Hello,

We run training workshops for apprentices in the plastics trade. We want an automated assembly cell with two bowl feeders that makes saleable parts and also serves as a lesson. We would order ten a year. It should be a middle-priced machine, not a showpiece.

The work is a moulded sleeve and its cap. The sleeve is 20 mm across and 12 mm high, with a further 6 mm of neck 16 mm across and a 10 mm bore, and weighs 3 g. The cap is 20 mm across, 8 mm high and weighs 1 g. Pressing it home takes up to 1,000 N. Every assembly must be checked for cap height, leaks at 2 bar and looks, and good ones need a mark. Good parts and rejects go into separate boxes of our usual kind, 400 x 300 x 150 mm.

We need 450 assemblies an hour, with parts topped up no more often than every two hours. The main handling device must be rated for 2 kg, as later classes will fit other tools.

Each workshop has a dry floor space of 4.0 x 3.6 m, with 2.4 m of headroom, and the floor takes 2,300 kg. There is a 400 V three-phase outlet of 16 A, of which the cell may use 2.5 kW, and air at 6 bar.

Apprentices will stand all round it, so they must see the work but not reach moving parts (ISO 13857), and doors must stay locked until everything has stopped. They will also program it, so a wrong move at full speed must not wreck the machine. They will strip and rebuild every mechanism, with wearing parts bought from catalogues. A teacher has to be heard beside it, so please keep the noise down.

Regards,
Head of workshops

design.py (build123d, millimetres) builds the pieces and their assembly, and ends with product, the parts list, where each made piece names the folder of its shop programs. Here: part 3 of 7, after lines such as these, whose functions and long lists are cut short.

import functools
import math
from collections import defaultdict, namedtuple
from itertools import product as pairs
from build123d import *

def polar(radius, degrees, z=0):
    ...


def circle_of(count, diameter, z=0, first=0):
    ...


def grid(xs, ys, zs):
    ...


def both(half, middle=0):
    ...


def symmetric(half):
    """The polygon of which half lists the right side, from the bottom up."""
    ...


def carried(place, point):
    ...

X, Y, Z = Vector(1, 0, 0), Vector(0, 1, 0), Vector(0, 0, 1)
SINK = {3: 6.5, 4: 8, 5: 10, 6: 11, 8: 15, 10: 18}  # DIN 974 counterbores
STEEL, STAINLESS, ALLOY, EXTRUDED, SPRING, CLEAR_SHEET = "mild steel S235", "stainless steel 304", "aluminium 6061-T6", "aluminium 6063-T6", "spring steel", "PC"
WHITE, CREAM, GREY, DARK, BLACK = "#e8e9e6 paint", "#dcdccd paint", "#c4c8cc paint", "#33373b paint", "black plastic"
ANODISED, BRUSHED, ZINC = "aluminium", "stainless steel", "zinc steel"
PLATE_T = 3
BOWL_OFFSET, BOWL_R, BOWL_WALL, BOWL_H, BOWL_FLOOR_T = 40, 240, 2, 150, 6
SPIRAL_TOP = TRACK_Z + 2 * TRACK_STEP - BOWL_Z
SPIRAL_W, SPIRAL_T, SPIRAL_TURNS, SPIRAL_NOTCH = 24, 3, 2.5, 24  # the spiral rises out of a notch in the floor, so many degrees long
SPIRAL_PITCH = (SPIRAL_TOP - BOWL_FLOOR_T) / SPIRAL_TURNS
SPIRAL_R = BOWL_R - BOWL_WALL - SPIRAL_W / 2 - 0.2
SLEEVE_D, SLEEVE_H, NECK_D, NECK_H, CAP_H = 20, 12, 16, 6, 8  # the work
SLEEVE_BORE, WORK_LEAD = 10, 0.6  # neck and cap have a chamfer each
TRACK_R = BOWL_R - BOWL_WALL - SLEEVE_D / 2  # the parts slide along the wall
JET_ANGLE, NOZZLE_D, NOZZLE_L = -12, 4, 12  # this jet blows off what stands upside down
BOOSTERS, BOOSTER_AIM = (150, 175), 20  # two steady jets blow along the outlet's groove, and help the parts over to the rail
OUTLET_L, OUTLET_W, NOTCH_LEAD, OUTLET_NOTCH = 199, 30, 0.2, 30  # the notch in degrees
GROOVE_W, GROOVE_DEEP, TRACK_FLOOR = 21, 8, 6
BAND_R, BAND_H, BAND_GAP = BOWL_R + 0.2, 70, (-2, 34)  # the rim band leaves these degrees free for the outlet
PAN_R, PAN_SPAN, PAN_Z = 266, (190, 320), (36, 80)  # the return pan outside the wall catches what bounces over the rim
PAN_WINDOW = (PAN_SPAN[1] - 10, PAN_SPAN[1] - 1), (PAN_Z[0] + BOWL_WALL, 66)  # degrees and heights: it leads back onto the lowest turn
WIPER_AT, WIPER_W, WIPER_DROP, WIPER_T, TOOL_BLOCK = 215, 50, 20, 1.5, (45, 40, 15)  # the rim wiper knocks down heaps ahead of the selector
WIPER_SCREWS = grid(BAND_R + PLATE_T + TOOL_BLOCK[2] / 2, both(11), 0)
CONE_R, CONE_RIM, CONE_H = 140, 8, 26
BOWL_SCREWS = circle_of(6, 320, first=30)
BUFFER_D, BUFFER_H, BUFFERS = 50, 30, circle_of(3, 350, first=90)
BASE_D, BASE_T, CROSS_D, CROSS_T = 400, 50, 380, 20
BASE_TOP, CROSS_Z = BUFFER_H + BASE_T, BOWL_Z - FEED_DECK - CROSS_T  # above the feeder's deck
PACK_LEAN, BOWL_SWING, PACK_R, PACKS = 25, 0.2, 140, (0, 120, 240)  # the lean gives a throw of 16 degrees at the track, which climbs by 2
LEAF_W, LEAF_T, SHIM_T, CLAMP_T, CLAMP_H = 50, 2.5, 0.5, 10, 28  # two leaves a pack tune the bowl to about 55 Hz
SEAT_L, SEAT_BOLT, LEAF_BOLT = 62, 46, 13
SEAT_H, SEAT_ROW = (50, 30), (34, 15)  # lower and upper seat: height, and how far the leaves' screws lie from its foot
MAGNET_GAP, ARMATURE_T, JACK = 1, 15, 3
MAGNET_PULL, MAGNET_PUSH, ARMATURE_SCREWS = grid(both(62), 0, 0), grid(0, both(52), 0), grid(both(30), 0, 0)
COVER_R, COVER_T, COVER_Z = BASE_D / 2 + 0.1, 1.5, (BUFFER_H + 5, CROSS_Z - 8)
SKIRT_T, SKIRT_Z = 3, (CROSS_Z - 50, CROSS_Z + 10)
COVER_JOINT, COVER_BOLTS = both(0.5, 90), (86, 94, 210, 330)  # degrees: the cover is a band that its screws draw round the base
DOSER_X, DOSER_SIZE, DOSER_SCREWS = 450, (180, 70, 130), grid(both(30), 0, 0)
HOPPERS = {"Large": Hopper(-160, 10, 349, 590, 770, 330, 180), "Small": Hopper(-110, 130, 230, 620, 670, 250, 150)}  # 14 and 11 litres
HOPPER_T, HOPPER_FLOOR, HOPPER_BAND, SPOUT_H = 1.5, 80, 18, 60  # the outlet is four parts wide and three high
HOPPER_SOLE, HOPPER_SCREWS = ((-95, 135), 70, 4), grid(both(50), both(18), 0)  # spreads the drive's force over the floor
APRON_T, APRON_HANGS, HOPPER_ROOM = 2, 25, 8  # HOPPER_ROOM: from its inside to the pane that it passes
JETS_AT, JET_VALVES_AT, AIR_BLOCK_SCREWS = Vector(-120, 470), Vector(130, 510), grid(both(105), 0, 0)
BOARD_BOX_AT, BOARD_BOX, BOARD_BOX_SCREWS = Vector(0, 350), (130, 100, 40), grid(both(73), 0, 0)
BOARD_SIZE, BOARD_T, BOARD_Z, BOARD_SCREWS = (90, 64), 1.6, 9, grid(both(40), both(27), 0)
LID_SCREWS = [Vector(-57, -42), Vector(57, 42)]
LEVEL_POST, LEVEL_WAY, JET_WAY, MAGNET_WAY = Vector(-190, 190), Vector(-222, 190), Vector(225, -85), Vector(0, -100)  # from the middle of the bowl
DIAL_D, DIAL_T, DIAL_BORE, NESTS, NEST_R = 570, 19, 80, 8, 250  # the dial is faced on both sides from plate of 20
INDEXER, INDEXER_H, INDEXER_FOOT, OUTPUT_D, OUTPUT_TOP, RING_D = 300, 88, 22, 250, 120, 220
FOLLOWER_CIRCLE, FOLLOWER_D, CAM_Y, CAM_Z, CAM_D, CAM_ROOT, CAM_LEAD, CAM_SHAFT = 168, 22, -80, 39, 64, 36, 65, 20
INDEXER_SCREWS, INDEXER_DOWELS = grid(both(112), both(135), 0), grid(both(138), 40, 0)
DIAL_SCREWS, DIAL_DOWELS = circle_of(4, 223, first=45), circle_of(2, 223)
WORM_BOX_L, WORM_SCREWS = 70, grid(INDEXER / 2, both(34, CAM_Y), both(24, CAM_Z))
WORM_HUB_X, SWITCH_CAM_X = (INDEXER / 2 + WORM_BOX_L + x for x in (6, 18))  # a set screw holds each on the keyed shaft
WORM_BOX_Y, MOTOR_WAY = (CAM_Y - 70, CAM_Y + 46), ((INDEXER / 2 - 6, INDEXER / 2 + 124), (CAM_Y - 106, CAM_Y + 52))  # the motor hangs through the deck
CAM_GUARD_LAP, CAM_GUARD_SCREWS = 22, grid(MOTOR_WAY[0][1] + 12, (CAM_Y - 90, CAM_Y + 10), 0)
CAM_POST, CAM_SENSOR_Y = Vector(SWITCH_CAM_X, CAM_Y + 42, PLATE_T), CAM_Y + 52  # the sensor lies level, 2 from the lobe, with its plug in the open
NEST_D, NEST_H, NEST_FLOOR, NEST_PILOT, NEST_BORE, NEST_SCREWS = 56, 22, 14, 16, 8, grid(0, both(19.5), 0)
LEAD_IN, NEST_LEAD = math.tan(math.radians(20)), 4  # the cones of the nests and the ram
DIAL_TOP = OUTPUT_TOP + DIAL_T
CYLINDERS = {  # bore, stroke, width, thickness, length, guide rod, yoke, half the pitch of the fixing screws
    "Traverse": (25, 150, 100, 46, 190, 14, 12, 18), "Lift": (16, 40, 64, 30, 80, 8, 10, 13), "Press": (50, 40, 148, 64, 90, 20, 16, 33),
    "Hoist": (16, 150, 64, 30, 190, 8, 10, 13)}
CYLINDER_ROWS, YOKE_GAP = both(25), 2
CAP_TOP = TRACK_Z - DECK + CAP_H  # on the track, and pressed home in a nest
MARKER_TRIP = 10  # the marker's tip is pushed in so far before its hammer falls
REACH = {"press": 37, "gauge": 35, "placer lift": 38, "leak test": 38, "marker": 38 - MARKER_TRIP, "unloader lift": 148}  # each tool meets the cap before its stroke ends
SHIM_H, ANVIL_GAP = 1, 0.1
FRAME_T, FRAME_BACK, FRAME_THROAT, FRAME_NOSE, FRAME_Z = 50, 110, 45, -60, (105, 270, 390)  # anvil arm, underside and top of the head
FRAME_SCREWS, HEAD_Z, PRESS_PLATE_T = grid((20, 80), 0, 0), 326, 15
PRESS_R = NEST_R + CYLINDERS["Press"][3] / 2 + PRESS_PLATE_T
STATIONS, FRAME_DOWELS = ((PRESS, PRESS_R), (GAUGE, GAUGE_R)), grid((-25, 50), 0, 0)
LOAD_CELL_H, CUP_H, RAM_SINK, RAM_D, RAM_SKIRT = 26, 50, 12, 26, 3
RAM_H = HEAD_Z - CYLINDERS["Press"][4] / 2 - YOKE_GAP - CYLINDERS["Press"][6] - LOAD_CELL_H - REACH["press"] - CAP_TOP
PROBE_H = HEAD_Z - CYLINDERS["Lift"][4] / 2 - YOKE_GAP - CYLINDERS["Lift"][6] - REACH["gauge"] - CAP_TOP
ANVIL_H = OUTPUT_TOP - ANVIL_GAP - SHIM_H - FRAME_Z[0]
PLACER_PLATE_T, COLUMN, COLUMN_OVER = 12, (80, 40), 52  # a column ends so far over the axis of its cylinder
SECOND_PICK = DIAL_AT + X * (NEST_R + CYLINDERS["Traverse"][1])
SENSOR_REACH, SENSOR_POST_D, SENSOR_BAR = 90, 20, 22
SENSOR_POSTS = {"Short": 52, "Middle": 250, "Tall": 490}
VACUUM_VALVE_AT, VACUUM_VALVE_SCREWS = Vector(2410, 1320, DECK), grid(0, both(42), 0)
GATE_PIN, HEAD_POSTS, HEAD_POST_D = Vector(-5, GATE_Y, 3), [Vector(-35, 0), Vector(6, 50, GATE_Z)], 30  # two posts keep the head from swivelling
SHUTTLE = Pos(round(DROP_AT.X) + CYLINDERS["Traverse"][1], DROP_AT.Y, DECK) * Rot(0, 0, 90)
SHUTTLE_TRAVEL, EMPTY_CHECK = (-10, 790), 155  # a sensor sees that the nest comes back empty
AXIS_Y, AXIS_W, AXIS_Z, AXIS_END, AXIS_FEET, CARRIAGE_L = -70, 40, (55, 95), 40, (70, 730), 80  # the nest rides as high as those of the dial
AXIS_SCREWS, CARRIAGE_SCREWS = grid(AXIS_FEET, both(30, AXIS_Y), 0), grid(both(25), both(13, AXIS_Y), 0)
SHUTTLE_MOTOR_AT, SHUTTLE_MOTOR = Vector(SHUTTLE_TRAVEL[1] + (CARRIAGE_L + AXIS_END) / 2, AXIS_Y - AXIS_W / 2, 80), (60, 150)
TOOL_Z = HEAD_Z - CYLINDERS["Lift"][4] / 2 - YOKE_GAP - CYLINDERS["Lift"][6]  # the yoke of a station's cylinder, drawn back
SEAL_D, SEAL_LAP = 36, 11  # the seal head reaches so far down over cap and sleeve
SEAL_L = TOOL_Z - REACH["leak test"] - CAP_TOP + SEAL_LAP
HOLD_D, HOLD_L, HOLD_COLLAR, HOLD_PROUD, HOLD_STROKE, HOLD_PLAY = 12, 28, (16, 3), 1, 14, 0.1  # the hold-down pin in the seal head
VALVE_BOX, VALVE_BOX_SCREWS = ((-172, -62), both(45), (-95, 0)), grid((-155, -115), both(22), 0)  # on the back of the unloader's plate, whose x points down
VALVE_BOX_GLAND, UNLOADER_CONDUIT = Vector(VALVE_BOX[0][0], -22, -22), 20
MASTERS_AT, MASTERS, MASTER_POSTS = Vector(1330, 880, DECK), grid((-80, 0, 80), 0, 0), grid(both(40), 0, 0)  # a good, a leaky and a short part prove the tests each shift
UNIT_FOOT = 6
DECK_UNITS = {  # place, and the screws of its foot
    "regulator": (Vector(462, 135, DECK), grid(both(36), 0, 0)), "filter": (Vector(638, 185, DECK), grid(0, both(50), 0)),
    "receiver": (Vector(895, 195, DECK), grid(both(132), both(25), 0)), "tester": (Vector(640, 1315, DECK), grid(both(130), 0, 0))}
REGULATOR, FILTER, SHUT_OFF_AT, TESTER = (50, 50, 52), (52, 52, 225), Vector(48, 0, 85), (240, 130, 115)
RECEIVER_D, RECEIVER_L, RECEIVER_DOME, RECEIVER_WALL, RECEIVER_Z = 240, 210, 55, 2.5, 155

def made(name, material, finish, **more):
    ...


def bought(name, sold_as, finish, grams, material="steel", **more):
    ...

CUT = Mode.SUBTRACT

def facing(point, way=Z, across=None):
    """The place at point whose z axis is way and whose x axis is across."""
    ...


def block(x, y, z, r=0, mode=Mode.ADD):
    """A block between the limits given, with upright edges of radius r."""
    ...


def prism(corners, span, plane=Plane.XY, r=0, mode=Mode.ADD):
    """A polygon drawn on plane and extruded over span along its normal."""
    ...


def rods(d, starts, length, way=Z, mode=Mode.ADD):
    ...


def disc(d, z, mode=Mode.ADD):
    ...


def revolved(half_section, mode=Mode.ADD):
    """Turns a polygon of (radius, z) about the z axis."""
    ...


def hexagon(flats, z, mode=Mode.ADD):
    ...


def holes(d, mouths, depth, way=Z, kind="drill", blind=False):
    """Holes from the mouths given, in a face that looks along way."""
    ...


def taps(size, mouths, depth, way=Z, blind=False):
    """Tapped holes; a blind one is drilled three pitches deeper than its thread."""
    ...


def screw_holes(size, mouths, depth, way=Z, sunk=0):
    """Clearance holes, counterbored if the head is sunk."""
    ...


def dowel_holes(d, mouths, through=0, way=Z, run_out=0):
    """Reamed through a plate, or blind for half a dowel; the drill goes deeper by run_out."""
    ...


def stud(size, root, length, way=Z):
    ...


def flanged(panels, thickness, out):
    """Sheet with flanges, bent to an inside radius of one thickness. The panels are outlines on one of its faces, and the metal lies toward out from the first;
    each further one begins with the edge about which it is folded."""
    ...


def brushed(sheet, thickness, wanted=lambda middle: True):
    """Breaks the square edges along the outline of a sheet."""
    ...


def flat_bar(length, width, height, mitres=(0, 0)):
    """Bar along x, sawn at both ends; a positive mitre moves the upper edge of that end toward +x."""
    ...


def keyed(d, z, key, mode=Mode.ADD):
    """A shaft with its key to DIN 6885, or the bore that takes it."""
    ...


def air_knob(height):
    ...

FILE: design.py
@bought("Jet regulators", "manifold of five miniature regulators for air jets", "#aeb2b4 paint", 520, "aluminium")
def make_jet_regulators():
    with BuildPart() as p:
        block(both(114), both(12), (0, 6))
        for k in range(-2, 3):
            block(both(15, 38 * k), both(20), (0, 34), 3)
            rods(20, [(38 * k, 20, 19)], 34, Y)
            rods(10, [(38 * k, -20, 19)], 14, -Y)
        screw_holes(5, [q + Z * 6 for q in AIR_BLOCK_SCREWS], 6)
    return p.part


@bought("Jet valves", "manifold of three 3/2 solenoid valves, 24 V 2 W", "#2a2c2e plastic", 480, "aluminium")
def make_jet_valves():
    with BuildPart() as p:
        block(both(114), both(12), (0, 6))
        for k in range(-1, 2):
            block(both(16, 64 * k), both(42), (0, 36), 3)
            rods(10, [(64 * k, -42, 19)], 14, -Y)
        screw_holes(5, [q + Z * 6 for q in AIR_BLOCK_SCREWS], 6)
    return p.part


@bought("Board box", "die-cast box 130 x 100 x 40 with cable entries", GREY, 210, "aluminium")
def make_board_box():
    x, y, z = BOARD_BOX
    with BuildPart() as p:
        block(both(x / 2), both(y / 2), (0, z), 6)
        block(both(x / 2 - 3), both(y / 2 - 3), (3, z), 3, CUT)
        block(both(x / 2 + 16), both(10), (0, 3))
        rods(12, LID_SCREWS, z)
        rods(7, BOARD_SCREWS, BOARD_Z)
        rods(16, grid(0, y / 2, 24) + grid(0, -y / 2 + 3, 24), 3, -Y, CUT)
        screw_holes(5, [q + Z * 3 for q in BOARD_BOX_SCREWS], 3)
        taps(3, [q + Z * BOARD_Z for q in BOARD_SCREWS], 6, blind=True)
        taps(4, [q + Z * z for q in LID_SCREWS], 10, blind=True)
    return p.part


@bought("Board box lid", "clear lid for box 130 x 100", "clear", 45, "PC")
def make_board_box_lid():
    with BuildPart() as p:
        block(both(BOARD_BOX[0] / 2), both(BOARD_BOX[1] / 2), (0, 3), 6)
        screw_holes(4, [q + Z * 3 for q in LID_SCREWS], 3)
    return p.part


@made("Feeder board", "FR4", "green")
def make_feeder_board():  # switches the boosters and the hopper from the level sensor, and the sorting jet from the sorting sensor
    with BuildPart() as p:
        block(both(BOARD_SIZE[0] / 2), both(BOARD_SIZE[1] / 2), (0, BOARD_T))
        holes(3.2, [q + Z * BOARD_T for q in BOARD_SCREWS], BOARD_T)
    return p.part


# ======== Hoppers: x points away from the hood, and z = 0 is the top of the floor; the whole wedge shakes on its drive ========
HOPPER_PAINT = "#d6d3ca paint"


def hopper_half(kind, z):
    """Half the width inside, at height z."""
    hopper = HOPPERS[kind]
    return (HOPPER_FLOOR + (hopper.width - HOPPER_FLOOR) * min(1, z / (hopper.depth - HOPPER_BAND))) / 2


def hopper_trough(kind):
    """Floor, sides and rim bands in one blank; the floor and the foot of each side run on as the spout."""
    _, spout, front, heel, tip, _, depth = HOPPERS[kind]
    knee = depth - HOPPER_BAND
    floor = [(x, y, 0) for y, x in symmetric([(HOPPER_FLOOR / 2, spout), (HOPPER_FLOOR / 2, heel)])]
    wall = [(spout, 0), (heel, 0), (tip, knee), (front, knee), (front, SPOUT_H), (spout + SPOUT_H, SPOUT_H), (spout, SPOUT_H / 3)]
    band = [(front, knee), (tip, knee), (tip, depth), (front, depth)]
    with BuildPart() as p:
        flanged([floor, *([(x, sign * hopper_half(kind, z), z) for x, z in panel] for panel in (wall, band) for sign in (-1, 1))], HOPPER_T, -Z)
        brushed(p, HOPPER_T, lambda middle: middle.Z > depth - 1 or spout + 1 < middle.X < front - 1)  # rim and spout
        screw_holes(5, [q + X * DOSER_X for q in HOPPER_SCREWS], HOPPER_T)
    return p.part


def hopper_end(kind):
    _, _, _, heel, tip, width, depth = HOPPERS[kind]
    knee, low, high = depth - HOPPER_BAND, HOPPER_FLOOR / 2, width / 2
    with BuildPart() as p:
        flanged([[(heel, -low, 0), (heel, low, 0), (tip, high, knee), (tip, -high, knee)], [(tip, -high, knee), (tip, high, knee), (tip, high, depth), (tip, -high, depth)]],
                HOPPER_T, (knee, 0, heel - tip))
        brushed(p, HOPPER_T, lambda middle: middle.Z > depth - 1)
    return p.part


def hopper_section(kind, low, beyond):
    """The hopper's cross section above low, wider by beyond on each side."""
    depth = HOPPERS[kind].depth
    return symmetric([(hopper_half(kind, z) + beyond, z) for z in (low, depth - HOPPER_BAND, depth)])

def hopper_front(kind):
    with BuildPart() as p:
        prism(hopper_section(kind, SPOUT_H + 0.5, HOPPER_T / 2), (-HOPPER_T, 0))
    return p.part


@made("Large hopper trough", STAINLESS, HOPPER_PAINT)
def make_large_hopper_trough():
    return hopper_trough("Large")


@made("Small hopper trough", STAINLESS, HOPPER_PAINT)
def make_small_hopper_trough():
    return hopper_trough("Small")


@made("Large hopper end", STAINLESS, HOPPER_PAINT)
def make_large_hopper_end():
    return hopper_end("Large")


@made("Small hopper end", STAINLESS, HOPPER_PAINT)
def make_small_hopper_end():
    return hopper_end("Small")


@made("Large hopper front", STAINLESS, HOPPER_PAINT)
def make_large_hopper_front():
    return hopper_front("Large")


@made("Small hopper front", STAINLESS, HOPPER_PAINT)
def make_small_hopper_front():
    return hopper_front("Small")


@made("Hopper apron", "rubber NR", "#5e3436 rubber")
def make_hopper_apron():  # glued inside the front wall of either hopper; it hangs into the outlet, and holds back the heap
    with BuildPart() as p:
        prism(hopper_section("Small", SPOUT_H - APRON_HANGS, -4), (0, APRON_T), r=2)
    return p.part


@made("Hopper sole", STAINLESS, HOPPER_PAINT)
def make_hopper_sole():
    x, width, thickness = HOPPER_SOLE
    with BuildPart() as p:
        block(x, both(width / 2), (-thickness, 0), 8)
        screw_holes(5, HOPPER_SCREWS, thickness)
    return p.part


@bought("Dosing drive", "vibratory hopper drive 200 V 40 VA, for 15 kg", "#77705f paint", 4500)
def make_dosing_drive():
    x, y, z = DOSER_SIZE
    with BuildPart() as p:
        prism([(-x / 2, 0), (x / 2 - 22, 0), (x / 2, z - 10), (22 - x / 2, z - 10)], both(y / 2), Plane.XZ)
        block((-x / 2 + 26, x / 2 - 4), both(y / 2 - 4), (z - 10, z))
        taps(6, DOSER_SCREWS, 12, -Z, True)
        taps(5, [q + Z * z for q in HOPPER_SCREWS], 12, blind=True)
    return p.part


# ======== Bowl drive ========
LEAN = math.radians(PACK_LEAN)
ROWS_Z = BASE_TOP + SEAT_ROW[0], CROSS_Z - SEAT_ROW[1]
PACK_Z = sum(ROWS_Z) / 2
LEAF_HOLES = (ROWS_Z[1] - PACK_Z) / math.cos(LEAN)


def pack_place(angle):
    """x is the way in which the parts travel, z is up."""
    return Rot(0, 0, angle) * Pos(PACK_R, 0, PACK_Z) * Rot(0, 0, 90)


def seat_place(angle, upper):
    """The leaves lean back from the way of travel, so that the bowl rises as it swings forward."""
    rise = (CROSS_Z - SEAT_H[1] / 2 if upper else BASE_TOP + SEAT_H[0] / 2) - PACK_Z
    return pack_place(angle) * Pos(-rise * math.tan(LEAN), 0, rise) * Rot(180 * upper, 0, 0)


def seat_bolts(upper):
    return [carried(seat_place(angle, upper), (SEAT_BOLT, y, -SEAT_H[upper] / 2)) for angle in PACKS for y in both(LEAF_BOLT)]


@bought("Bowl buffer", "rubber buffer 50 x 30, M10 stud and M10 thread", "black rubber", 120, "steel")
def make_bowl_buffer():
    with BuildPart() as p:
        disc(BUFFER_D, (0, BUFFER_H))
        stud(10, (0, 0, BUFFER_H), 20)
        taps(10, [(0, 0, 0)], 13, -Z, True)
    return p.part


@made("Drive base", STEEL, GREY)
def make_drive_base():
    with BuildPart() as p:
        disc(BASE_D, (BUFFER_H, BASE_TOP))
        holes(14, [MAGNET_WAY + Z * BASE_TOP], BASE_T)
        taps(10, [q + Z * BUFFER_H for q in BUFFERS], 24, -Z, True)
        taps(8, seat_bolts(False) + [q + Z * BASE_TOP for q in MAGNET_PULL], 18, blind=True)
        for angle in COVER_BOLTS:
            taps(5, [polar(BASE_D / 2, angle, BUFFER_H + BASE_T / 2)], 12, polar(1, angle), True)
    return p.part


def spring_seat(upper):
    lean, height, row = LEAN if upper else -LEAN, SEAT_H[upper], SEAT_ROW[upper] - SEAT_H[upper] / 2
    with BuildPart() as p:
        flat_bar(SEAT_L, LEAF_W, height, (math.degrees(lean), 0))
        taps(8, grid(row * math.tan(lean), both(LEAF_BOLT), row), 16, Vector(-math.cos(lean), 0, math.sin(lean)), True)
        screw_holes(8, grid(SEAT_BOLT, both(LEAF_BOLT), height / 2), height)
    return p.part


@made("Lower spring seat", STEEL, GREY)
def make_lower_spring_seat():
    return spring_seat(False)


@made("Upper spring seat", ALLOY, ANODISED)
def make_upper_spring_seat():
    return spring_seat(True)


def leaf_plate(width, rows, margin, thickness, size, bolt):
    """A leaf, shim or clamp: x along the leaf, z through it."""
    with BuildPart() as p:
        block((min(rows) - margin, max(rows) + margin), both(width / 2), (0, thickness), 2)
        screw_holes(size, grid(list(rows), both(bolt), thickness), thickness)
    return p.part


@made("Bowl leaf spring", SPRING, "blackened steel")
def make_bowl_leaf_spring():
    return leaf_plate(LEAF_W, both(LEAF_HOLES), CLAMP_H / 2, LEAF_T, 8, LEAF_BOLT)


@made("Leaf shim", STAINLESS, BRUSHED)
def make_leaf_shim():
    return leaf_plate(LEAF_W, [0], CLAMP_H / 2, SHIM_T, 8, LEAF_BOLT)


@made("Leaf clamp", STEEL, ZINC)
def make_leaf_clamp():
    return leaf_plate(LEAF_W, [0], CLAMP_H / 2, CLAMP_T, 8, LEAF_BOLT)


MAGNET_H = CROSS_Z - ARMATURE_T - MAGNET_GAP - BASE_TOP - JACK
VIBRATOR = "vibrator actuator: electromagnet 200 V 4 A on an adjustable foot, with armature, 900 N"


@bought("Bowl magnet", VIBRATOR, "#26282a paint", 7200)
def make_bowl_magnet():
    with BuildPart() as p:
        block(both(74), both(62), (0, 12), 8)
        block(both(48), both(28), (12, MAGNET_H))  # E core
        for x in both(24):
            block(both(8, x), both(28), (MAGNET_H - 8, MAGNET_H), mode=CUT)
        block(both(34), both(42), (55, MAGNET_H - 10), 8)  # coil
        screw_holes(8, [q + Z * 12 for q in MAGNET_PULL], 12)
        taps(8, [q + Z * 12 for q in MAGNET_PUSH], 12)
    return p.part


@bought("Bowl armature", VIBRATOR, ZINC, 690)
def make_bowl_armature():
    with BuildPart() as p:
        block(both(50), both(30), (-ARMATURE_T, 0), 3)
        taps(8, ARMATURE_SCREWS, ARMATURE_T)
    return p.part


@made("Cross plate", ALLOY, "#25272a paint")
def make_cross_plate():
    with BuildPart() as p:
        disc(CROSS_D, (CROSS_Z, CROSS_Z + CROSS_T))
        rods(80, circle_of(3, 190, CROSS_Z, 80), CROSS_T, mode=CUT)  # lighten the plate
        taps(8, [q + Z * CROSS_T for q in seat_bolts(True)], CROSS_T)
        screw_holes(8, [q + Z * (CROSS_Z + CROSS_T) for q in ARMATURE_SCREWS], CROSS_T, sunk=9)
        taps(6, [q + Z * (CROSS_Z + CROSS_T) for q in BOWL_SCREWS], CROSS_T)
        taps(8, [(0, 0, CROSS_Z + CROSS_T)], CROSS_T)
    return p.part


def shell(radius, thickness, z):
    disc(2 * (radius + thickness), z)
    disc(2 * radius, z, CUT)


def sector(start, end, z, mode=CUT):
    prism([(0, 0), *(tuple(polar(400, a))[:2] for a in (start, (start + end) / 2, end))], z, mode=mode)


@made("Drive cover", "steel DC01", "#d2d6dc paint")
def make_drive_cover():
    with BuildPart() as p:
        shell(COVER_R, COVER_T, COVER_Z)
        sector(*COVER_JOINT, COVER_Z)
        for angle in COVER_BOLTS:
            screw_holes(5, [polar(COVER_R + COVER_T, angle, BUFFER_H + BASE_T / 2)], 3, polar(1, angle))
    return p.part


@bought("Drive skirt", "endless rubber band 60 x 3 x 1267", "black rubber", 260, "rubber EPDM")
def make_drive_skirt():  # keeps stray parts out of the springs
    with BuildPart() as p:
        shell(COVER_R + COVER_T + 0.05, SKIRT_T, SKIRT_Z)
    return p.part


# ======== Bowl: z = 0 is its underside ========
OUTLET_Z = SPIRAL_TOP - TRACK_FLOOR
LINING = "#4f4e48 paint"  # sprayed polyurethane, on which the parts grip with a friction of about 0.7; its thickness isn't drawn


def spiral_z(degrees):
    """The top of the spiral, so many degrees from the outlet."""
    return SPIRAL_TOP + SPIRAL_PITCH * degrees / 360


def jet_hole(radius, thickness):
    holes(NOZZLE_D + 0.2, [jet(radius + thickness)], thickness + 0.5, polar(1, JET_ANGLE))


def jet(radius):
    return polar(radius, JET_ANGLE, spiral_z(JET_ANGLE) + 5)


def nozzle_places():
    """The mouths of the two boosters and of the sorting jet; z runs back to the hose."""
    side = TRACK_R + (GROOVE_W + NOZZLE_D) / 2
    return [*(facing((side, y, SPIRAL_TOP + GROOVE_DEEP + NOZZLE_D / 2), polar(1, BOOSTER_AIM - 90)) for y in BOOSTERS), facing(jet(BOWL_R - BOWL_WALL + 0.2), polar(1, JET_ANGLE))]


@made("Bowl floor", STAINLESS, LINING)
def make_bowl_floor():
    with BuildPart() as p:
        disc(2 * (BOWL_R - BOWL_WALL) - 0.4, (0, BOWL_FLOOR_T))
        sector(180 - NOTCH_LEAD, 180 + SPIRAL_NOTCH, (0, BOWL_FLOOR_T))
        disc(2 * SPIRAL_R - SPIRAL_W - 0.4, (0, BOWL_FLOOR_T))
        screw_holes(6, [q + Z * BOWL_FLOOR_T for q in BOWL_SCREWS], BOWL_FLOOR_T)
        screw_holes(8, [Z * BOWL_FLOOR_T], BOWL_FLOOR_T)
    return p.part


@made("Bowl wall", STAINLESS, "#d5d8dc paint", inside=LINING)
def make_bowl_wall():
    with BuildPart() as p:
        shell(BOWL_R - BOWL_WALL, BOWL_WALL, (0, BOWL_H))
        sector(-NOTCH_LEAD, OUTLET_NOTCH, (OUTLET_Z, BOWL_H))
        sector(*PAN_WINDOW[0], PAN_WINDOW[1])
        jet_hole(BOWL_R - BOWL_WALL, BOWL_WALL)
    return p.part


@made("Rim band", STAINLESS, "#d5d8dc paint")
def make_rim_band():  # stiffens the rim
    with BuildPart() as p:
        shell(BAND_R, PLATE_T, (BOWL_H - BAND_H, BOWL_H))
        sector(*BAND_GAP, (0, BOWL_H))
        jet_hole(BAND_R, PLATE_T)
    return p.part


@made("Pan floor", STAINLESS, "#d5d8dc paint")
def make_pan_floor():
    with BuildPart() as p:
        shell(BAND_R, PAN_R - 0.2 - BAND_R, (0, BOWL_WALL))
        sector(*PAN_SPAN, (0, BOWL_WALL), Mode.INTERSECT)
    return p.part


@made("Pan wall", STAINLESS, "#d5d8dc paint")
def make_pan_wall():
    with BuildPart() as p:
        shell(PAN_R, BOWL_WALL, PAN_Z)
        sector(*PAN_SPAN, PAN_Z, Mode.INTERSECT)
    return p.part


@made("Pan end", STAINLESS, "#d5d8dc paint")
def make_pan_end():
    with BuildPart() as p:
        block((BOWL_R, PAN_R + BOWL_WALL), (PAN_Z[0], PAN_Z[1] - 1), both(BOWL_WALL / 2), 1)
    return p.part


@made("Tool block", STAINLESS, "#d5d8dc paint")
def make_tool_block():  # along x from its foot
    with BuildPart() as p:
        flat_bar(*TOOL_BLOCK)
        taps(5, [(TOOL_BLOCK[0], q.Y, 0) for q in WIPER_SCREWS], 11, X, True)
    return p.part


@made("Rim wiper", STAINLESS, DARK)
def make_rim_wiper():  # its blade hangs aslant over the track, and its outer leg squares it to the block
    outside, y, inside = BAND_R + PLATE_T + TOOL_BLOCK[2] + WIPER_T, WIPER_W / 2, BOWL_R - BOWL_WALL - 2
    top = [Vector(inside, -y), Vector(inside - SPIRAL_W, y), Vector(outside, y), Vector(outside, -y)]
    with BuildPart() as p:
        flanged([top, *([a, b, b - Z * WIPER_DROP, a - Z * WIPER_DROP] for a, b in (top[:2], top[2:]))], WIPER_T, Z)
        screw_holes(5, [q + Z * WIPER_T for q in WIPER_SCREWS], WIPER_T)
    return p.part


@bought("Jet nozzle", f"weld-in air nozzle {NOZZLE_D} x {NOZZLE_L} with a hose barb", BRUSHED, 1, STAINLESS)
def make_jet_nozzle():
    with BuildPart() as p:
        shell(0.75, NOZZLE_D / 2 - 0.75, (0, NOZZLE_L))
    return p.part


SPIRAL_START = Vector(-SPIRAL_R, 0, BOWL_FLOOR_T - SPIRAL_T / 2)


@made("Bowl spiral", STAINLESS, LINING)
def make_bowl_spiral():
    with BuildPart() as p:
        with BuildLine() as path:
            with Locations(Pos(0, 0, SPIRAL_START.Z) * Rot(0, 0, 180)):
                add(Helix(SPIRAL_PITCH, SPIRAL_TURNS * SPIRAL_PITCH, SPIRAL_R, mode=Mode.PRIVATE))
        with BuildSketch(Plane(SPIRAL_START, x_dir=X, z_dir=path.line % 0)):
            Rectangle(SPIRAL_W, SPIRAL_T)
        sweep(path=path.line, is_frenet=True)
    return p.part


def groove_bar(length, width):
    block((0, length), both(width / 2), (-TRACK_FLOOR, GROOVE_DEEP))
    block((0, length), both(GROOVE_W / 2), (0, GROOVE_DEEP), mode=CUT)


def round_groove(start, centre, width):
    """A groove along x that ends in a half circle about centre."""
    block((start, centre), both(width / 2), (0, GROOVE_DEEP), mode=CUT)
    rods(width, [X * centre], GROOVE_DEEP, mode=CUT)


@made("Bowl outlet", STAINLESS, BRUSHED)
def make_bowl_outlet():
    with BuildPart() as p:
        groove_bar(OUTLET_L - 0.2, OUTLET_W)
    return p.part


@made("Selector", STAINLESS, BRUSHED)
def make_selector():  # wipes off parts that lie on their side or ride on others
    with BuildPart() as p:
        prism([(0, -22), (0, 22), (-24, 22), (-24, 12)], (0, PLATE_T))
    return p.part


@made("Bowl cone", ALLOY, LINING)
def make_bowl_cone():  # sends the parts out to the wall
    with BuildPart() as p:
        revolved([(0, 0), (CONE_R, 0), (CONE_R, CONE_RIM), (30, CONE_H), (0, CONE_H)])
        screw_holes(8, [Z * CONE_H], CONE_H, sunk=9)
    return p.part


# ======== Indexer and dial ========
CAM_UNIT = "barrel cam indexing gearbox, 8 stops, ratio 8"


def cam_axis(x):
    return Vector(x, CAM_Y, CAM_Z)


@bought("Indexer housing", CAM_UNIT, "#5f7f9a paint", 22000, "cast iron")
def make_indexer_housing():
    half = INDEXER / 2
    with BuildPart() as p:
        block(both(half), both(half), (0, INDEXER_H))
        chamfer(p.edges().filter_by(Axis.Z), 18)
        block(both(half - 24), both(half - 34), (6, 72), 10, CUT)
        revolved([(0, 72), (RING_D / 2 + 0.1, 72), (RING_D / 2 + 0.1, 75), (RING_D / 2 + 5.1, 80), (RING_D / 2 + 0.1, 85), (RING_D / 2 + 0.1, INDEXER_H), (0, INDEXER_H)], CUT)
        disc(60, (6, OUTPUT_TOP))  # fixed centre tube
        disc(48, (0, OUTPUT_TOP), CUT)
        rods(CAM_SHAFT + 1, [cam_axis(-half + 3)], INDEXER, X, CUT)
        for way in (-X, X):
            rods(42, [cam_axis(0) + way * (half - 24)], 15, way, CUT)
        rods(24, [q + Z * INDEXER_FOOT for q in INDEXER_SCREWS], INDEXER_H, mode=CUT)
        screw_holes(10, [q + Z * INDEXER_FOOT for q in INDEXER_SCREWS], INDEXER_FOOT)
        dowel_holes(8, INDEXER_DOWELS, way=-Z)  # the foot comes plain, and is drilled and reamed through the deck's holes
        taps(6, WORM_SCREWS, 12, X, True)
    return p.part


@bought("Cam bearing", CAM_UNIT, "steel", 100)
def make_cam_bearing():  # taper roller bearing 32004
    with BuildPart() as p:
        revolved([(CAM_SHAFT / 2 + 0.03, 0), (15, 0), (16, 3), (21, 3), (21, 15), (18, 15), (15, 13), (CAM_SHAFT / 2 + 0.03, 13)])
    return p.part


@bought("Indexer seal", CAM_UNIT, "black rubber", 40, "rubber NBR")
def make_indexer_seal():
    with BuildPart() as p:
        shell(RING_D / 2 + 6, 4, (INDEXER_H, 91.9))
    return p.part


@bought("Output plate", CAM_UNIT, "steel", 13000)
def make_output_plate():
    with BuildPart() as p:
        revolved([(31, 72), (RING_D / 2, 72), (RING_D / 2, 75), (RING_D / 2 + 5, 80), (RING_D / 2, 85), (RING_D / 2, 92), (OUTPUT_D / 2, 92), (OUTPUT_D / 2, OUTPUT_TOP), (31, OUTPUT_TOP)])
        followers = circle_of(NESTS, FOLLOWER_CIRCLE, CAM_Z + CAM_ROOT / 2 + 1, 22.5)
        rods(FOLLOWER_D, followers, 12)
        rods(12, followers, 16)
        taps(8, [q + Z * OUTPUT_TOP for q in DIAL_SCREWS], 16, blind=True)
        holes(8, [q + Z * OUTPUT_TOP for q in DIAL_DOWELS], 16, blind=True)
    return p.part


@bought("Barrel cam", CAM_UNIT, "steel", 2600)
def make_barrel_cam():
    with BuildPart() as p:
        with BuildSketch(Plane.XY.offset(-CAM_LEAD), mode=Mode.PRIVATE) as rib:
            Circle(CAM_ROOT / 2)
            with Locations((CAM_D / 8, 0)):
                Ellipse(3 * CAM_D / 8, CAM_ROOT / 2 - 3)
        add(Solid.extrude_linear_with_rotation(rib.sketch.face(), (0, 0, -CAM_LEAD), (0, 0, 2 * CAM_LEAD), -720))
        disc(28, both(INDEXER / 2 - 24))
        disc(CAM_SHAFT, (-INDEXER / 2 + 5, SWITCH_CAM_X + 10))
        keyed(CAM_SHAFT, (INDEXER / 2 + 10, SWITCH_CAM_X + 10), 6)
    return p.part


DIAL_MOTOR = "worm gear motor 20:1, 400 V 0.25 kW, 24 N m at its hollow shaft, with brake and encoder"


@bought("Dial gearmotor", DIAL_MOTOR, "#5f7f9a paint", 7800, "aluminium")
def make_dial_gearmotor():
    x = INDEXER / 2, INDEXER / 2 + WORM_BOX_L
    motor = Vector(sum(x) / 2 + 22, CAM_Y - 40, -30)
    with BuildPart() as p:
        block(x, WORM_BOX_Y, (CAM_Z - 46, CAM_Z + 46))
        rods(50, [motor], 26)
        rods(112, [motor], 170, -Z)
        rods(120, [motor - Z * 170], 70, -Z)  # brake and fan
        rods(34.2, [cam_axis(x[0])], WORM_BOX_L, X, CUT)
        rods(62, [cam_axis(sum(x) / 2 - 10.1)], 20.2, X, CUT)
        screw_holes(6, [q + X * WORM_BOX_L for q in WORM_SCREWS], WORM_BOX_L, X)
    return p.part


@bought("Dial worm wheel", DIAL_MOTOR, "bronze", 500, "bronze")
def make_dial_worm_wheel():  # along z, as the cam
    start = INDEXER / 2
    with BuildPart() as p:
        disc(34, (start, WORM_HUB_X + 5))
        disc(60, both(10, start + WORM_BOX_L / 2))
        keyed(CAM_SHAFT + 0.03, (start, WORM_HUB_X + 5), 6, CUT)
        taps(5, [(0, 17, WORM_HUB_X)], 8, Y)
    return p.part


@bought("Switch cam", "keyed switch cam 40, bore 20", ZINC, 70)
def make_switch_cam():
    with BuildPart() as p:
        disc(32, both(6, SWITCH_CAM_X))
        prism([(0, 0), *(tuple(polar(20, a))[:2] for a in range(-135, -44, 15))], both(6, SWITCH_CAM_X))
        keyed(CAM_SHAFT + 0.03, both(6, SWITCH_CAM_X), 6, CUT)
        taps(5, [(0, 16, SWITCH_CAM_X)], 7, Y)
    return p.part


@made("Cam guard", STAINLESS, BRUSHED)
def make_cam_guard():  # shuts the motor's way round the gearbox, so that no hand reaches the switch cam from under the table
    (x0, x1), (y0, y1) = MOTOR_WAY
    left, right, front, back = x0 - 6, x1 + CAM_GUARD_LAP, y0 - 6, y1 + CAM_GUARD_LAP
    box, near, far = INDEXER / 2 + WORM_BOX_L + 2, WORM_BOX_Y[0] - 2, WORM_BOX_Y[1] + 2
    with BuildPart() as p:
        prism([(left, front), (right, front), (right, back), (INDEXER / 2 + 2, back), (INDEXER / 2 + 2, far), (box, far), (box, near), (left, near)], (0, PLATE_T), r=2)
        screw_holes(6, [q + Z * PLATE_T for q in CAM_GUARD_SCREWS], PLATE_T)
        screw_holes(8, [CAM_POST], PLATE_T)
    return p.part


def nest_place(angle):
    return Rot(0, 0, angle) * Pos(NEST_R, 0, DIAL_TOP)


@made("Dial plate", ALLOY, ANODISED)
def make_dial_plate():
    nests = [nest_place(45 * k) for k in range(NESTS)]
    with BuildPart() as p:
        disc(DIAL_D, (OUTPUT_TOP, DIAL_TOP))
        disc(DIAL_BORE, (OUTPUT_TOP, DIAL_TOP), CUT)
        screw_holes(8, [q + Z * DIAL_TOP for q in DIAL_SCREWS], DIAL_T)
        holes(8, [DIAL_DOWELS[0] + Z * DIAL_TOP], DIAL_T, kind="ream")
        with BuildSketch(Plane(DIAL_DOWELS[1] + Z * OUTPUT_TOP)):  # one dowel places the dial, the other clocks it in this slot
            SlotOverall(14, 8.02)
        extrude(amount=DIAL_T, mode=CUT)
        holes(NEST_PILOT, [at.position for at in nests], DIAL_T, kind="ream")
        taps(5, [carried(at, q) for at in nests for q in NEST_SCREWS], DIAL_T)
    return p.part


@made("Nest", "stainless steel 303", BRUSHED)
def make_nest():
    r, pilot, pocket = NEST_D / 2, NEST_PILOT / 2 - 0.02, SLEEVE_D / 2 + 0.1
    with BuildPart() as p:
        revolved([(NEST_BORE / 2, -6), (pilot - 0.6, -6), (pilot, -5.4), (pilot, 0), (r, 0), (r, NEST_H - 1), (r - 1, NEST_H), (pocket + NEST_LEAD * LEAD_IN, NEST_H),
                  (pocket, NEST_H - NEST_LEAD), (pocket, NEST_FLOOR), (NEST_BORE / 2, NEST_FLOOR)])
        screw_holes(5, [q + Z * NEST_H for q in NEST_SCREWS], NEST_H, sunk=6)
    return p.part


@bought("Sleeve", "workpiece: moulded sleeve", "#f2f0e8 plastic", 3, "PA6", prop=True)
def make_sleeve():
    with BuildPart() as p:
        bore, neck, top = SLEEVE_BORE / 2, NECK_D / 2, SLEEVE_H + NECK_H
        revolved([(bore, 0), (SLEEVE_D / 2, 0), (SLEEVE_D / 2, SLEEVE_H), (neck, SLEEVE_H), (neck, top - 2 * WORK_LEAD), (neck - WORK_LEAD, top), (bore, top)])
    return p.part


@bought("Cap", "workpiece: moulded cap", "#2d62c4 plastic", 1, "PA6", prop=True)
def make_cap():  # the bead by which it snaps on the sleeve's neck isn't drawn
    with BuildPart() as p:
        disc(SLEEVE_D, (0, CAP_H))
        bore = NECK_D / 2 + 0.05
        revolved([(0, 0), (bore + WORK_LEAD, 0), (bore, 2 * WORK_LEAD), (bore, NECK_H + 0.1), (0, NECK_H + 0.1)], CUT)
    return p.part


# ======== Stations ========
def cylinder_screws(kind):
    """The fixing holes of a guided cylinder, in the face that it is screwed on by."""
    _, _, _, thick, length, _, _, pitch = CYLINDERS[kind]
    return grid(both(pitch), thick / 2, [-length / 2 + z for z in CYLINDER_ROWS])


def guides(kind):
    _, _, width, _, _, guide, _, _ = CYLINDERS[kind]
    return grid(both(width / 2 - guide / 2 - 5), 0, 0)


def guided_body(kind):
    """The rod comes out along +z from z = 0."""
    bore, stroke, width, thick, length, guide, _, _ = CYLINDERS[kind]
    with BuildPart() as p:
        block(both(width / 2), both(thick / 2), (-length, 0), 3)
        for x in both(width / 2 - guide - 6):
            block(both(2, x), (-thick / 2, -thick / 2 + 3), (-length, 0), mode=CUT)  # slots of the position switches
        disc(bore, (-stroke - 25, -15), CUT)
        disc(round(0.45 * bore) + 0.1, (-15, 0), CUT)
        rods(guide + 0.1, guides(kind), length, -Z, CUT)
        rods(9, grid(width / 2, 0, (-10, 10 - length)), 14, X)  # flow controls
        screw_holes(5, [q - Y * thick for q in cylinder_screws(kind)], thick, -Y, 8)
    return p.part


def guided_slide(kind, threads):
    bore, stroke, width, thick, length, guide, yoke, _ = CYLINDERS[kind]
    with BuildPart() as p:
        block(both(width / 2 - 1), both(thick / 2 - 2), (YOKE_GAP, YOKE_GAP + yoke), 3)
        rods(guide, [q + Z * YOKE_GAP for q in guides(kind)], length, -Z)
        disc(round(0.45 * bore), (-stroke - 25, YOKE_GAP))
        disc(bore - 0.1, (-stroke - 25, -stroke - 15))
        for size, spots in threads:
            taps(size, [q + Z * (YOKE_GAP + yoke) for q in spots], yoke - 1)
    return p.part


def guided(kind):
    return f"guided cylinder, bore {CYLINDERS[kind][0]}, stroke {CYLINDERS[kind][1]}, 6 bar, with adjustable end stops and two position sensors"


YOKE_SCREWS = grid(both(14), 0, 0)


@bought("Traverse cylinder", guided("Traverse"), ANODISED, 1900, "aluminium")
def make_traverse_cylinder():
    return guided_body("Traverse")


@bought("Traverse slide", guided("Traverse"), "steel", 750)
def make_traverse_slide():
    return guided_slide("Traverse", [(6, YOKE_SCREWS)])


@bought("Lift cylinder", guided("Lift"), ANODISED, 330, "aluminium")
def make_lift_cylinder():
    return guided_body("Lift")


@bought("Lift slide", guided("Lift"), "steel", 150)
def make_lift_slide():
    return guided_slide("Lift", [(6, [Vector()])])


@bought("Press cylinder", guided("Press"), ANODISED, 1900, "aluminium")
def make_press_cylinder():
    return guided_body("Press")


@bought("Press slide", guided("Press"), "steel", 1300)
def make_press_slide():
    return guided_slide("Press", [(10, [Vector()])])


LIFT_SCREWS = grid(0, both(CYLINDERS["Lift"][7]), [HEAD_Z + z for z in CYLINDER_ROWS])


@made("Station frame", ALLOY, WHITE)
def make_station_frame():  # x points away from the dial, y is up
    arm, head, top = FRAME_Z
    with BuildPart() as p:
        prism([(FRAME_NOSE, 0), (FRAME_BACK, 0), (FRAME_BACK, top - 50), (FRAME_BACK - 50, top), (0, top), (0, head), (FRAME_THROAT, head), (FRAME_THROAT, arm), (FRAME_NOSE, arm)], both(FRAME_T / 2), r=12)
        taps(10, FRAME_SCREWS, 24, -Y, True)
        dowel_holes(8, FRAME_DOWELS, way=-Y)
        taps(5, [(0, q.Z, q.Y) for q in LIFT_SCREWS], 14, -X, True)
        taps(8, [(NEST_R - PRESS_R + 3, arm, 0)], 18, Y, True)
    return p.part


@bought("Peel shim", f"laminated shim 28 x 9 x {SHIM_H}, peels by 0.05", BRUSHED, 4, STAINLESS)
def make_peel_shim():  # sets the anvil to the dial, and each escapement to its rail
    with BuildPart() as p:
        shell(4.5, 9.5, (0, SHIM_H))
    return p.part


@made("Anvil", "alloy steel 42CrMo4", "blackened steel")
def make_anvil():  # stands just under the dial, and takes the force of the press as the dial gives
    with BuildPart() as p:
        revolved([(0, 0), (14, 0), (14, ANVIL_H - 1), (13, ANVIL_H), (0, ANVIL_H)])
        screw_holes(8, [Z * ANVIL_H], ANVIL_H, sunk=9)
    return p.part


@made("Press plate", ALLOY, ANODISED)
def make_press_plate():
    with BuildPart() as p:
        block(both(48), both(45), (0, PRESS_PLATE_T), 4)
        screw_holes(5, grid(both(CYLINDERS["Lift"][7]), CYLINDER_ROWS, PRESS_PLATE_T), PRESS_PLATE_T, sunk=6)
        taps(5, grid(both(CYLINDERS["Press"][7]), CYLINDER_ROWS, PRESS_PLATE_T), PRESS_PLATE_T)
    return p.part


@bought("Load cell", "load cell 2 kN, M10 stud and M8 thread", BRUSHED, 160)
def make_load_cell():
    with BuildPart() as p:
        disc(36, (0, LOAD_CELL_H))
        stud(10, (0, 0, 0), 12, -Z)
        taps(8, [Z * LOAD_CELL_H], 12, blind=True)
    return p.part


@made("Press ram", "alloy steel 42CrMo4", "blackened steel")
def make_press_ram():  # its skirt centres the cap
    r, cap, sink, end = RAM_D / 2, SLEEVE_D / 2 + 0.3, SINK[8] / 2, RAM_H + RAM_SKIRT
    with BuildPart() as p:
        revolved([(0, 0), (r, 0), (r, end - 0.5), (r - 0.5, end), (cap + RAM_SKIRT * LEAD_IN, end), (cap, RAM_H), (sink, RAM_H), (sink, RAM_H - RAM_SINK), (0, RAM_H - RAM_SINK)])
        screw_holes(8, [Z * end], end)
    return p.part


@bought("Gauge probe", "measuring probe, 10 mm, sprung tip, M6 stud", BRUSHED, 45)
def make_gauge_probe():
    with BuildPart() as p:
        revolved([(0, 0), (7, 0), (7, 42), (3, 45), (3, PROBE_H), (0, PROBE_H)])
        stud(6, (0, 0, 0), 8, -Z)
    return p.part


@bought("Suction cup", "nitrile suction cup 16 on a holder that springs by 10, M6 stud", "#303234 plastic", 30, "aluminium")
def make_suction_cup():
    with BuildPart() as p:
        revolved([(0, 0), (7, 0), (7, 22), (3, 24), (3, CUP_H - 8), (8, CUP_H), (6.5, CUP_H), (0, CUP_H - 5)])
        stud(6, (0, 0, 0), 8, -Z)
    return p.part


@bought("Vacuum valve", "3/2 vacuum valve G1/8, piloted both ways by air, with filter and vacuum switch 24 V", "#b4b8ba paint", 190, "aluminium")
def make_vacuum_valve():  # joins the suction cup to the pump, or to the open air
    with BuildPart() as p:
        block(both(12), both(48), (0, 6), 3)
        block(both(16), both(35), (0, 44), 3)
        rods(10, grid(-16, (-24, 0, 24), 30), 12, -X)  # pilot, pump, pilot
        rods(10, grid(0, both(16), 44), 12)  # cup, plug of the switch
        rods(12, [(16, 0, 30)], 20, X)  # silencer
        screw_holes(4, [q + Z * 6 for q in VACUUM_VALVE_SCREWS], 6)
    return p.part


@made("Placer plate", ALLOY, ANODISED)
def make_placer_plate():
    with BuildPart() as p:
        block(both(32), both(42), (0, PLACER_PLATE_T), 4)
        screw_holes(6, [(0, q.X, PLACER_PLATE_T) for q in YOKE_SCREWS], PLACER_PLATE_T, sunk=6.5)
        taps(5, grid(both(CYLINDERS["Lift"][7]), CYLINDER_ROWS, PLACER_PLATE_T), PLACER_PLATE_T)
    return p.part


PLACER_Z = CAP_TOP + REACH["placer lift"] + CUP_H + CYLINDERS["Lift"][6] + YOKE_GAP + CYLINDERS["Lift"][4] / 2
TRAVERSE_X = CYLINDERS["Lift"][3] / 2 + PLACER_PLATE_T + CYLINDERS["Traverse"][6] + YOKE_GAP
COLUMN_AT = SECOND_PICK + Vector(TRAVERSE_X + CYLINDERS["Traverse"][4] / 2, (CYLINDERS["Traverse"][3] + COLUMN[1]) / 2)
COLUMN_SCREWS, COLUMN_DOWELS = grid(both(24), 0, 0), [Vector(33, 12), Vector(-33, -12)]


def column(height):
    """Along x from its foot; it carries a traverse cylinder at that height."""
    with BuildPart() as p:
        flat_bar(height + COLUMN_OVER, *COLUMN)
        taps(10, [(0, q.X, 0) for q in COLUMN_SCREWS], 24, -X, True)
        dowel_holes(6, [(0, -q.X, -q.Y) for q in COLUMN_DOWELS], way=-X)
        taps(5, grid(both(CYLINDERS["Traverse"][7], height), CYLINDER_ROWS, COLUMN[1] / 2), 14, blind=True)
    return p.part


@made("Placer column", ALLOY, WHITE)
def make_placer_column():
    return column(PLACER_Z)


def round_post(d, length, size, both_ends=False):
    with BuildPart() as p:
        rods(d, [(0, 0, 0)], length, X)
        taps(size, [(0, 0, 0)], 2.5 * size, -X, True)
        if both_ends:
            taps(size, [(length, 0, 0)], 2.5 * size, X, True)
    return p.part

@made("Short sensor post", ALLOY, ANODISED)
def make_short_sensor_post():  # the cam sensor lies in its cross hole
    length, eye = SENSOR_POSTS["Short"], CAM_Z - PLATE_T
    with BuildPart() as p:
        flat_bar(length, SENSOR_POST_D, SENSOR_POST_D)
        holes(12.2, [(eye, SENSOR_POST_D / 2, 0)], SENSOR_POST_D, Y)
        taps(8, [(0, 0, 0)], 20, -X, True)
        taps(5, [(length, 0, 0)], length - eye - 5, X)
    return p.part


@made("Middle sensor post", ALLOY, ANODISED)
def make_middle_sensor_post():
    return round_post(SENSOR_POST_D, SENSOR_POSTS["Middle"], 8)


@made("Tall sensor post", ALLOY, ANODISED)
def make_tall_sensor_post():
    return round_post(SENSOR_POST_D, SENSOR_POSTS["Tall"], 8)


@made("Sensor arm", ALLOY, ANODISED)
def make_sensor_arm():
    with BuildPart() as p:
        flat_bar(SENSOR_REACH + 32, SENSOR_POST_D + 10, SENSOR_BAR - 2)
        holes(SENSOR_POST_D + 0.5, [(17, 0, SENSOR_BAR / 2 - 1)], SENSOR_BAR - 2)
        holes(12.2, [(17 + SENSOR_REACH, 0, SENSOR_BAR / 2 - 1)], SENSOR_BAR - 2)
        taps(5, [(0, 0, 0)], 9, -X)
        taps(5, [(SENSOR_REACH + 32, 0, 0)], 11, X)
    return p.part


def barrel_sensor():
    with BuildPart() as p:
        disc(12, (-30, 12))
        disc(10, (12, 20))
    return p.part


@bought("Sensor", "laser sensor 12 x 50, spot 0.5, with a taught distance or window, 20 to 200, PNP, 24 V, M12 plug", "#e07a2a plastic", 30, "brass")
def make_sensor():
    return barrel_sensor()


@bought("Cam sensor", "inductive sensor 12 x 50, range 4, PNP, 24 V, M12 plug", "#e07a2a plastic", 30, "brass")
def make_cam_sensor():
    return barrel_sensor()


# ======== Test line ========
@bought("Hoist cylinder", guided("Hoist"), ANODISED, 720, "aluminium")
def make_hoist_cylinder():
    return guided_body("Hoist")


@bought("Hoist slide", guided("Hoist"), "steel", 270)
def make_hoist_slide():
    return guided_slide("Hoist", [(6, [Vector()])])


BELT_AXIS = "toothed belt axis 40 x 40, stroke 800, 100 mm a turn, with servo motor, 5:1 gear, encoder and built-in driver, safe stop 1, 230 V 100 W"


def guide_rail(x, play=0, mode=Mode.ADD):
    top = AXIS_Z[1]
    block(x, both(4 + play, AXIS_Y), (top, top + 7), mode=mode)
    block(x, both(7 + play, AXIS_Y), (top + 7 - play, top + 13 + play), mode=mode)


@bought("Shuttle axis", BELT_AXIS, ANODISED, 4900, "aluminium")
def make_shuttle_axis():
    start, end = SHUTTLE_TRAVEL[0] - CARRIAGE_L / 2, SHUTTLE_TRAVEL[1] + CARRIAGE_L / 2
    across, (square, length) = both(AXIS_W / 2, AXIS_Y), SHUTTLE_MOTOR
    with BuildPart() as p:
        block(both(square / 2, SHUTTLE_MOTOR_AT.X), (SHUTTLE_MOTOR_AT.Y - length, SHUTTLE_MOTOR_AT.Y - 30), both(square / 2, SHUTTLE_MOTOR_AT.Z))  # motor
        chamfer(p.edges().filter_by(Axis.Y), 6)
        rods(18, [SHUTTLE_MOTOR_AT + (0, 25 - length, square / 2)], 16)  # its plug
        rods(32, [SHUTTLE_MOTOR_AT], 30, -Y)  # coupling
        block((start, end), across, AXIS_Z)
        for y in across:
            block((start, end), both(4, y), both(3, sum(AXIS_Z) / 2), mode=CUT)
        guide_rail((start, end))
        for x in ((start - AXIS_END, start), (end, end + AXIS_END)):  # the housings of the pulleys end the stroke
            block(x, across, (AXIS_Z[0] - 8, OUTPUT_TOP - 4), 3)
        for x in AXIS_FEET:
            block(both(20, x), across, (0, AXIS_Z[0]))
            block(both(20, x), both(38, AXIS_Y), (0, UNIT_FOOT), 4)
        screw_holes(6, [q + Z * UNIT_FOOT for q in AXIS_SCREWS], UNIT_FOOT)
    return p.part


@bought("Shuttle carriage", BELT_AXIS, "steel", 320)
def make_shuttle_carriage():
    with BuildPart() as p:
        block(both(CARRIAGE_L / 2), both(AXIS_W / 2, AXIS_Y), (AXIS_Z[1] + 2, OUTPUT_TOP))
        guide_rail(both(CARRIAGE_L / 2), 0.05, CUT)
        taps(5, [q + Z * OUTPUT_TOP for q in CARRIAGE_SCREWS], 10, blind=True)
    return p.part


def nest_seats(points):
    holes(NEST_PILOT, points, DIAL_T, kind="ream")
    taps(5, [at + q for at in points for q in NEST_SCREWS], DIAL_T)


@made("Shuttle plate", ALLOY, ANODISED)
def make_shuttle_plate():
    with BuildPart() as p:
        block(both(35), (AXIS_Y - AXIS_W / 2 - 2, NEST_D / 2 + 4), (-DIAL_T, 0), 5)
        screw_holes(5, CARRIAGE_SCREWS, DIAL_T, sunk=6)
        nest_seats([Vector()])
    return p.part


@made("Master plate", ALLOY, ANODISED)
def make_master_plate():
    with BuildPart() as p:
        block(both(MASTERS[-1].X + 35), both(35), (-DIAL_T, 0), 5)
        screw_holes(8, MASTER_POSTS, DIAL_T, sunk=9)
        nest_seats(MASTERS)
    return p.part


@made("Master post", ALLOY, ANODISED)
def make_master_post():
    return round_post(HEAD_POST_D, OUTPUT_TOP, 8, True)


CONNECTOR = "test connector with a lip seal for a 20 mm tube end and a hold-down pin that is sprung with 10 to 15 N, M6 stud"


@bought("Seal head", CONNECTOR, "#5b6fb8 paint", 150, "aluminium")
def make_seal_head():  # seals on the sleeve under the cap: air that passes their joint leaves by the bore of the nest
    length, collar = SEAL_L, SEAL_L + HOLD_PROUD - HOLD_L
    with BuildPart() as p:
        revolved([(0, 0), (10, 0), (10, 10), (SEAL_D / 2, 16), (SEAL_D / 2, length), (SLEEVE_D / 2 + 1, length), (SLEEVE_D / 2 + 0.1, length - 1),
                  (SLEEVE_D / 2 + 0.1, length - SEAL_LAP - 3), (0, length - SEAL_LAP - 3)])
        disc(HOLD_D, (collar, length), CUT)
        disc(HOLD_COLLAR[0], (collar - HOLD_STROKE, collar + HOLD_COLLAR[1]), CUT)
        stud(6, (0, 0, 0), 8, -Z)
    return p.part


@bought("Hold-down pin", CONNECTOR, "steel", 26)
def make_hold_down_pin():  # keeps the part in its nest while the seal is drawn off it; its spring lies inside the head
    tip = SEAL_L + HOLD_PROUD
    with BuildPart() as p:
        disc(HOLD_D - HOLD_PLAY, (tip - HOLD_L, tip))
        chamfer(p.edges().sort_by(Axis.Z)[-1], 0.5)
        rods(HOLD_COLLAR[0] - HOLD_PLAY, [Z * (tip - HOLD_L)], HOLD_COLLAR[1])
    return p.part


@bought("Marking punch", f"spring impact marker 16, trips at 60 N after {MARKER_TRIP} mm, with 4 of overtravel, M6 stud", "blackened steel", 60)
def make_marking_punch():  # puts a dot on the cap of each part that has passed
    length = TOOL_Z - REACH["marker"] - CAP_TOP
    with BuildPart() as p:
        revolved([(0, 0), (8, 0), (8, length - 18), (2.5, length - 12), (2.5, length - 3), (0.8, length), (0, length)])
        stud(6, (0, 0, 0), 8, -Z)
    return p.part


CAMERA_TOP = 62


@bought("Camera", "vision sensor 45 x 45 with its own light, lens tube 12, 24 V 4 W", "#c8403c paint", 160, "aluminium")
def make_camera():
    with BuildPart() as p:
        disc(12, (-24, 12))
        block(both(22.5), both(22.5), (12, CAMERA_TOP - 10), 5)
        disc(12, (12, CAMERA_TOP))
    return p.part


UNLOADER_Z = CAP_TOP + REACH["unloader lift"] + CUP_H + CYLINDERS["Hoist"][6] + YOKE_GAP + CYLINDERS["Hoist"][4] / 2
UNLOADER_COLUMN_AT = SHUTTLE.position + Vector((COLUMN_AT - SECOND_PICK).X, (SECOND_PICK - COLUMN_AT).Y)


@made("Unloader column", ALLOY, WHITE)
def make_unloader_column():
    return column(UNLOADER_Z)


@made("Unloader plate", ALLOY, ANODISED)
def make_unloader_plate():
    with BuildPart() as p:
        block((VALVE_BOX[0][0], 42), both(36), (0, PLACER_PLATE_T), 4)
        screw_holes(6, [q + Z * PLACER_PLATE_T for q in YOKE_SCREWS], PLACER_PLATE_T, sunk=6.5)
        screw_holes(5, [q + Z * PLACER_PLATE_T for q in VALVE_BOX_SCREWS], PLACER_PLATE_T)
        taps(5, grid(CYLINDER_ROWS, both(CYLINDERS["Hoist"][7]), PLACER_PLATE_T), PLACER_PLATE_T)
    return p.part


@bought("Unloader valve box", "valve box with a 5/2 valve, a vacuum ejector with blow-off and switch, and two inputs, 24 V 4 W", "#b4b8ba paint", 560, "aluminium")
def make_unloader_valve_box():
    x, y, z = VALVE_BOX
    with BuildPart() as p:
        block(x, y, z, 6)
        rods(UNLOADER_CONDUIT + 10, [VALVE_BOX_GLAND], 16, -X)
        rods(9, valve_box_ports(), 10, -Y)
        taps(5, VALVE_BOX_SCREWS, 10, blind=True)
    return p.part


def valve_box_ports():
    """For both ends of the hoist, its switches and the cup."""
    return grid([VALVE_BOX[0][1] - 14 - 18 * k for k in range(4)], VALVE_BOX[1][0], -20)


# ======== Air units and boxes on the deck ========
def unit_foot(name, size):
    block(both(size[0] / 2), both(size[1] / 2), (0, UNIT_FOOT), 4)
    screw_holes(6, [q + Z * UNIT_FOOT for q in DECK_UNITS[name][1]], UNIT_FOOT)


def unit_body(size, r=6):
    block(both(size[0] / 2), both(size[1] / 2), (0, size[2]), r)


TEST_REGULATOR = "precision regulator G1/4, 0.05 to 2.5 bar, with gauge and foot"


@bought("Test regulator", TEST_REGULATOR, "#4a4f52 paint", 380, "aluminium")
def make_test_regulator():
    x, y, z = REGULATOR
    with BuildPart() as p:
        unit_foot("regulator", (x + 40, 30))
        unit_body(REGULATOR)
        disc(20, (z, z + 12))
        rods(34, [(0, -y / 2, 30)], 14, -Y)  # gauge
        rods(12, grid(x / 2, both(13), 32), 12, X)  # in and out
    return p.part


@bought("Test regulator cap", TEST_REGULATOR, "#1676c8 plastic", 35, "PA6")
def make_test_regulator_cap():
    return air_knob(48)


TEST_FILTER = "upright air unit G1/4: micro filter with gauge, shut-off valve and non-return valve, on a foot"


@bought("Test air filter", TEST_FILTER, "#c9c9c2 paint", 900, "aluminium")
def make_test_air_filter():
    x, y, z = FILTER
    with BuildPart() as p:
        unit_foot("filter", (x, y + 66))
        unit_body((x, y, 112))
        disc(x - 8, (112, z - 60))  # filter bowl
        block(both(x / 2), both(y / 2), (z - 60, z), 6)
        rods(40, [(0, -y / 2, z - 30)], 14, -Y)  # gauge
        rods(34, [(0, -y / 2 - 12, z - 30)], 2, -Y, CUT)
        block((x / 2, SHUT_OFF_AT.X + 22), both(20), both(22, SHUT_OFF_AT.Z), 3)
        rods(12, [(-x / 2, 0, 32)], 12, -X)  # inlet
    return p.part


@bought("Shut-off knob", TEST_FILTER, "#c8302c plastic", 30, "PA6")
def make_shut_off_knob():
    with BuildPart() as p:
        disc(42, (0, 14))
        block(both(32), both(9), (8, 34), 6)
    return p.part


NON_RETURN_H = 62


@bought("Non-return valve", TEST_FILTER, "#2f74b8 plastic", 45, "PA6")
def make_non_return_valve():
    with BuildPart() as p:
        hexagon(27, (0, 10))
        revolved([(0, 10), (15, 10), (15, NON_RETURN_H - 16), (7, NON_RETURN_H - 10), (7, NON_RETURN_H), (0, NON_RETURN_H)])
    return p.part


RECEIVER = "air receiver 7 l, 11 bar, to EN 286-1, with saddle, safety valve, drain, gauge and pressure switch 24 V"


def vessel(inset, mode=Mode.ADD):
    """A drum with dished ends about the y axis, at the receiver's height."""
    r, straight, dome = RECEIVER_D / 2 - inset, RECEIVER_L / 2 - RECEIVER_DOME, RECEIVER_DOME - inset
    with BuildSketch(Plane.YZ.shift_origin((0, 0, RECEIVER_Z))) as half:
        Rectangle(2 * straight, 2 * r)
        with Locations((-straight, 0), (straight, 0)):
            Ellipse(dome, r)
        Rectangle(RECEIVER_L, RECEIVER_D, align=(Align.CENTER, Align.MAX), mode=Mode.INTERSECT)
    revolve(half.sketch, Axis((0, 0, RECEIVER_Z), Y), mode=mode)
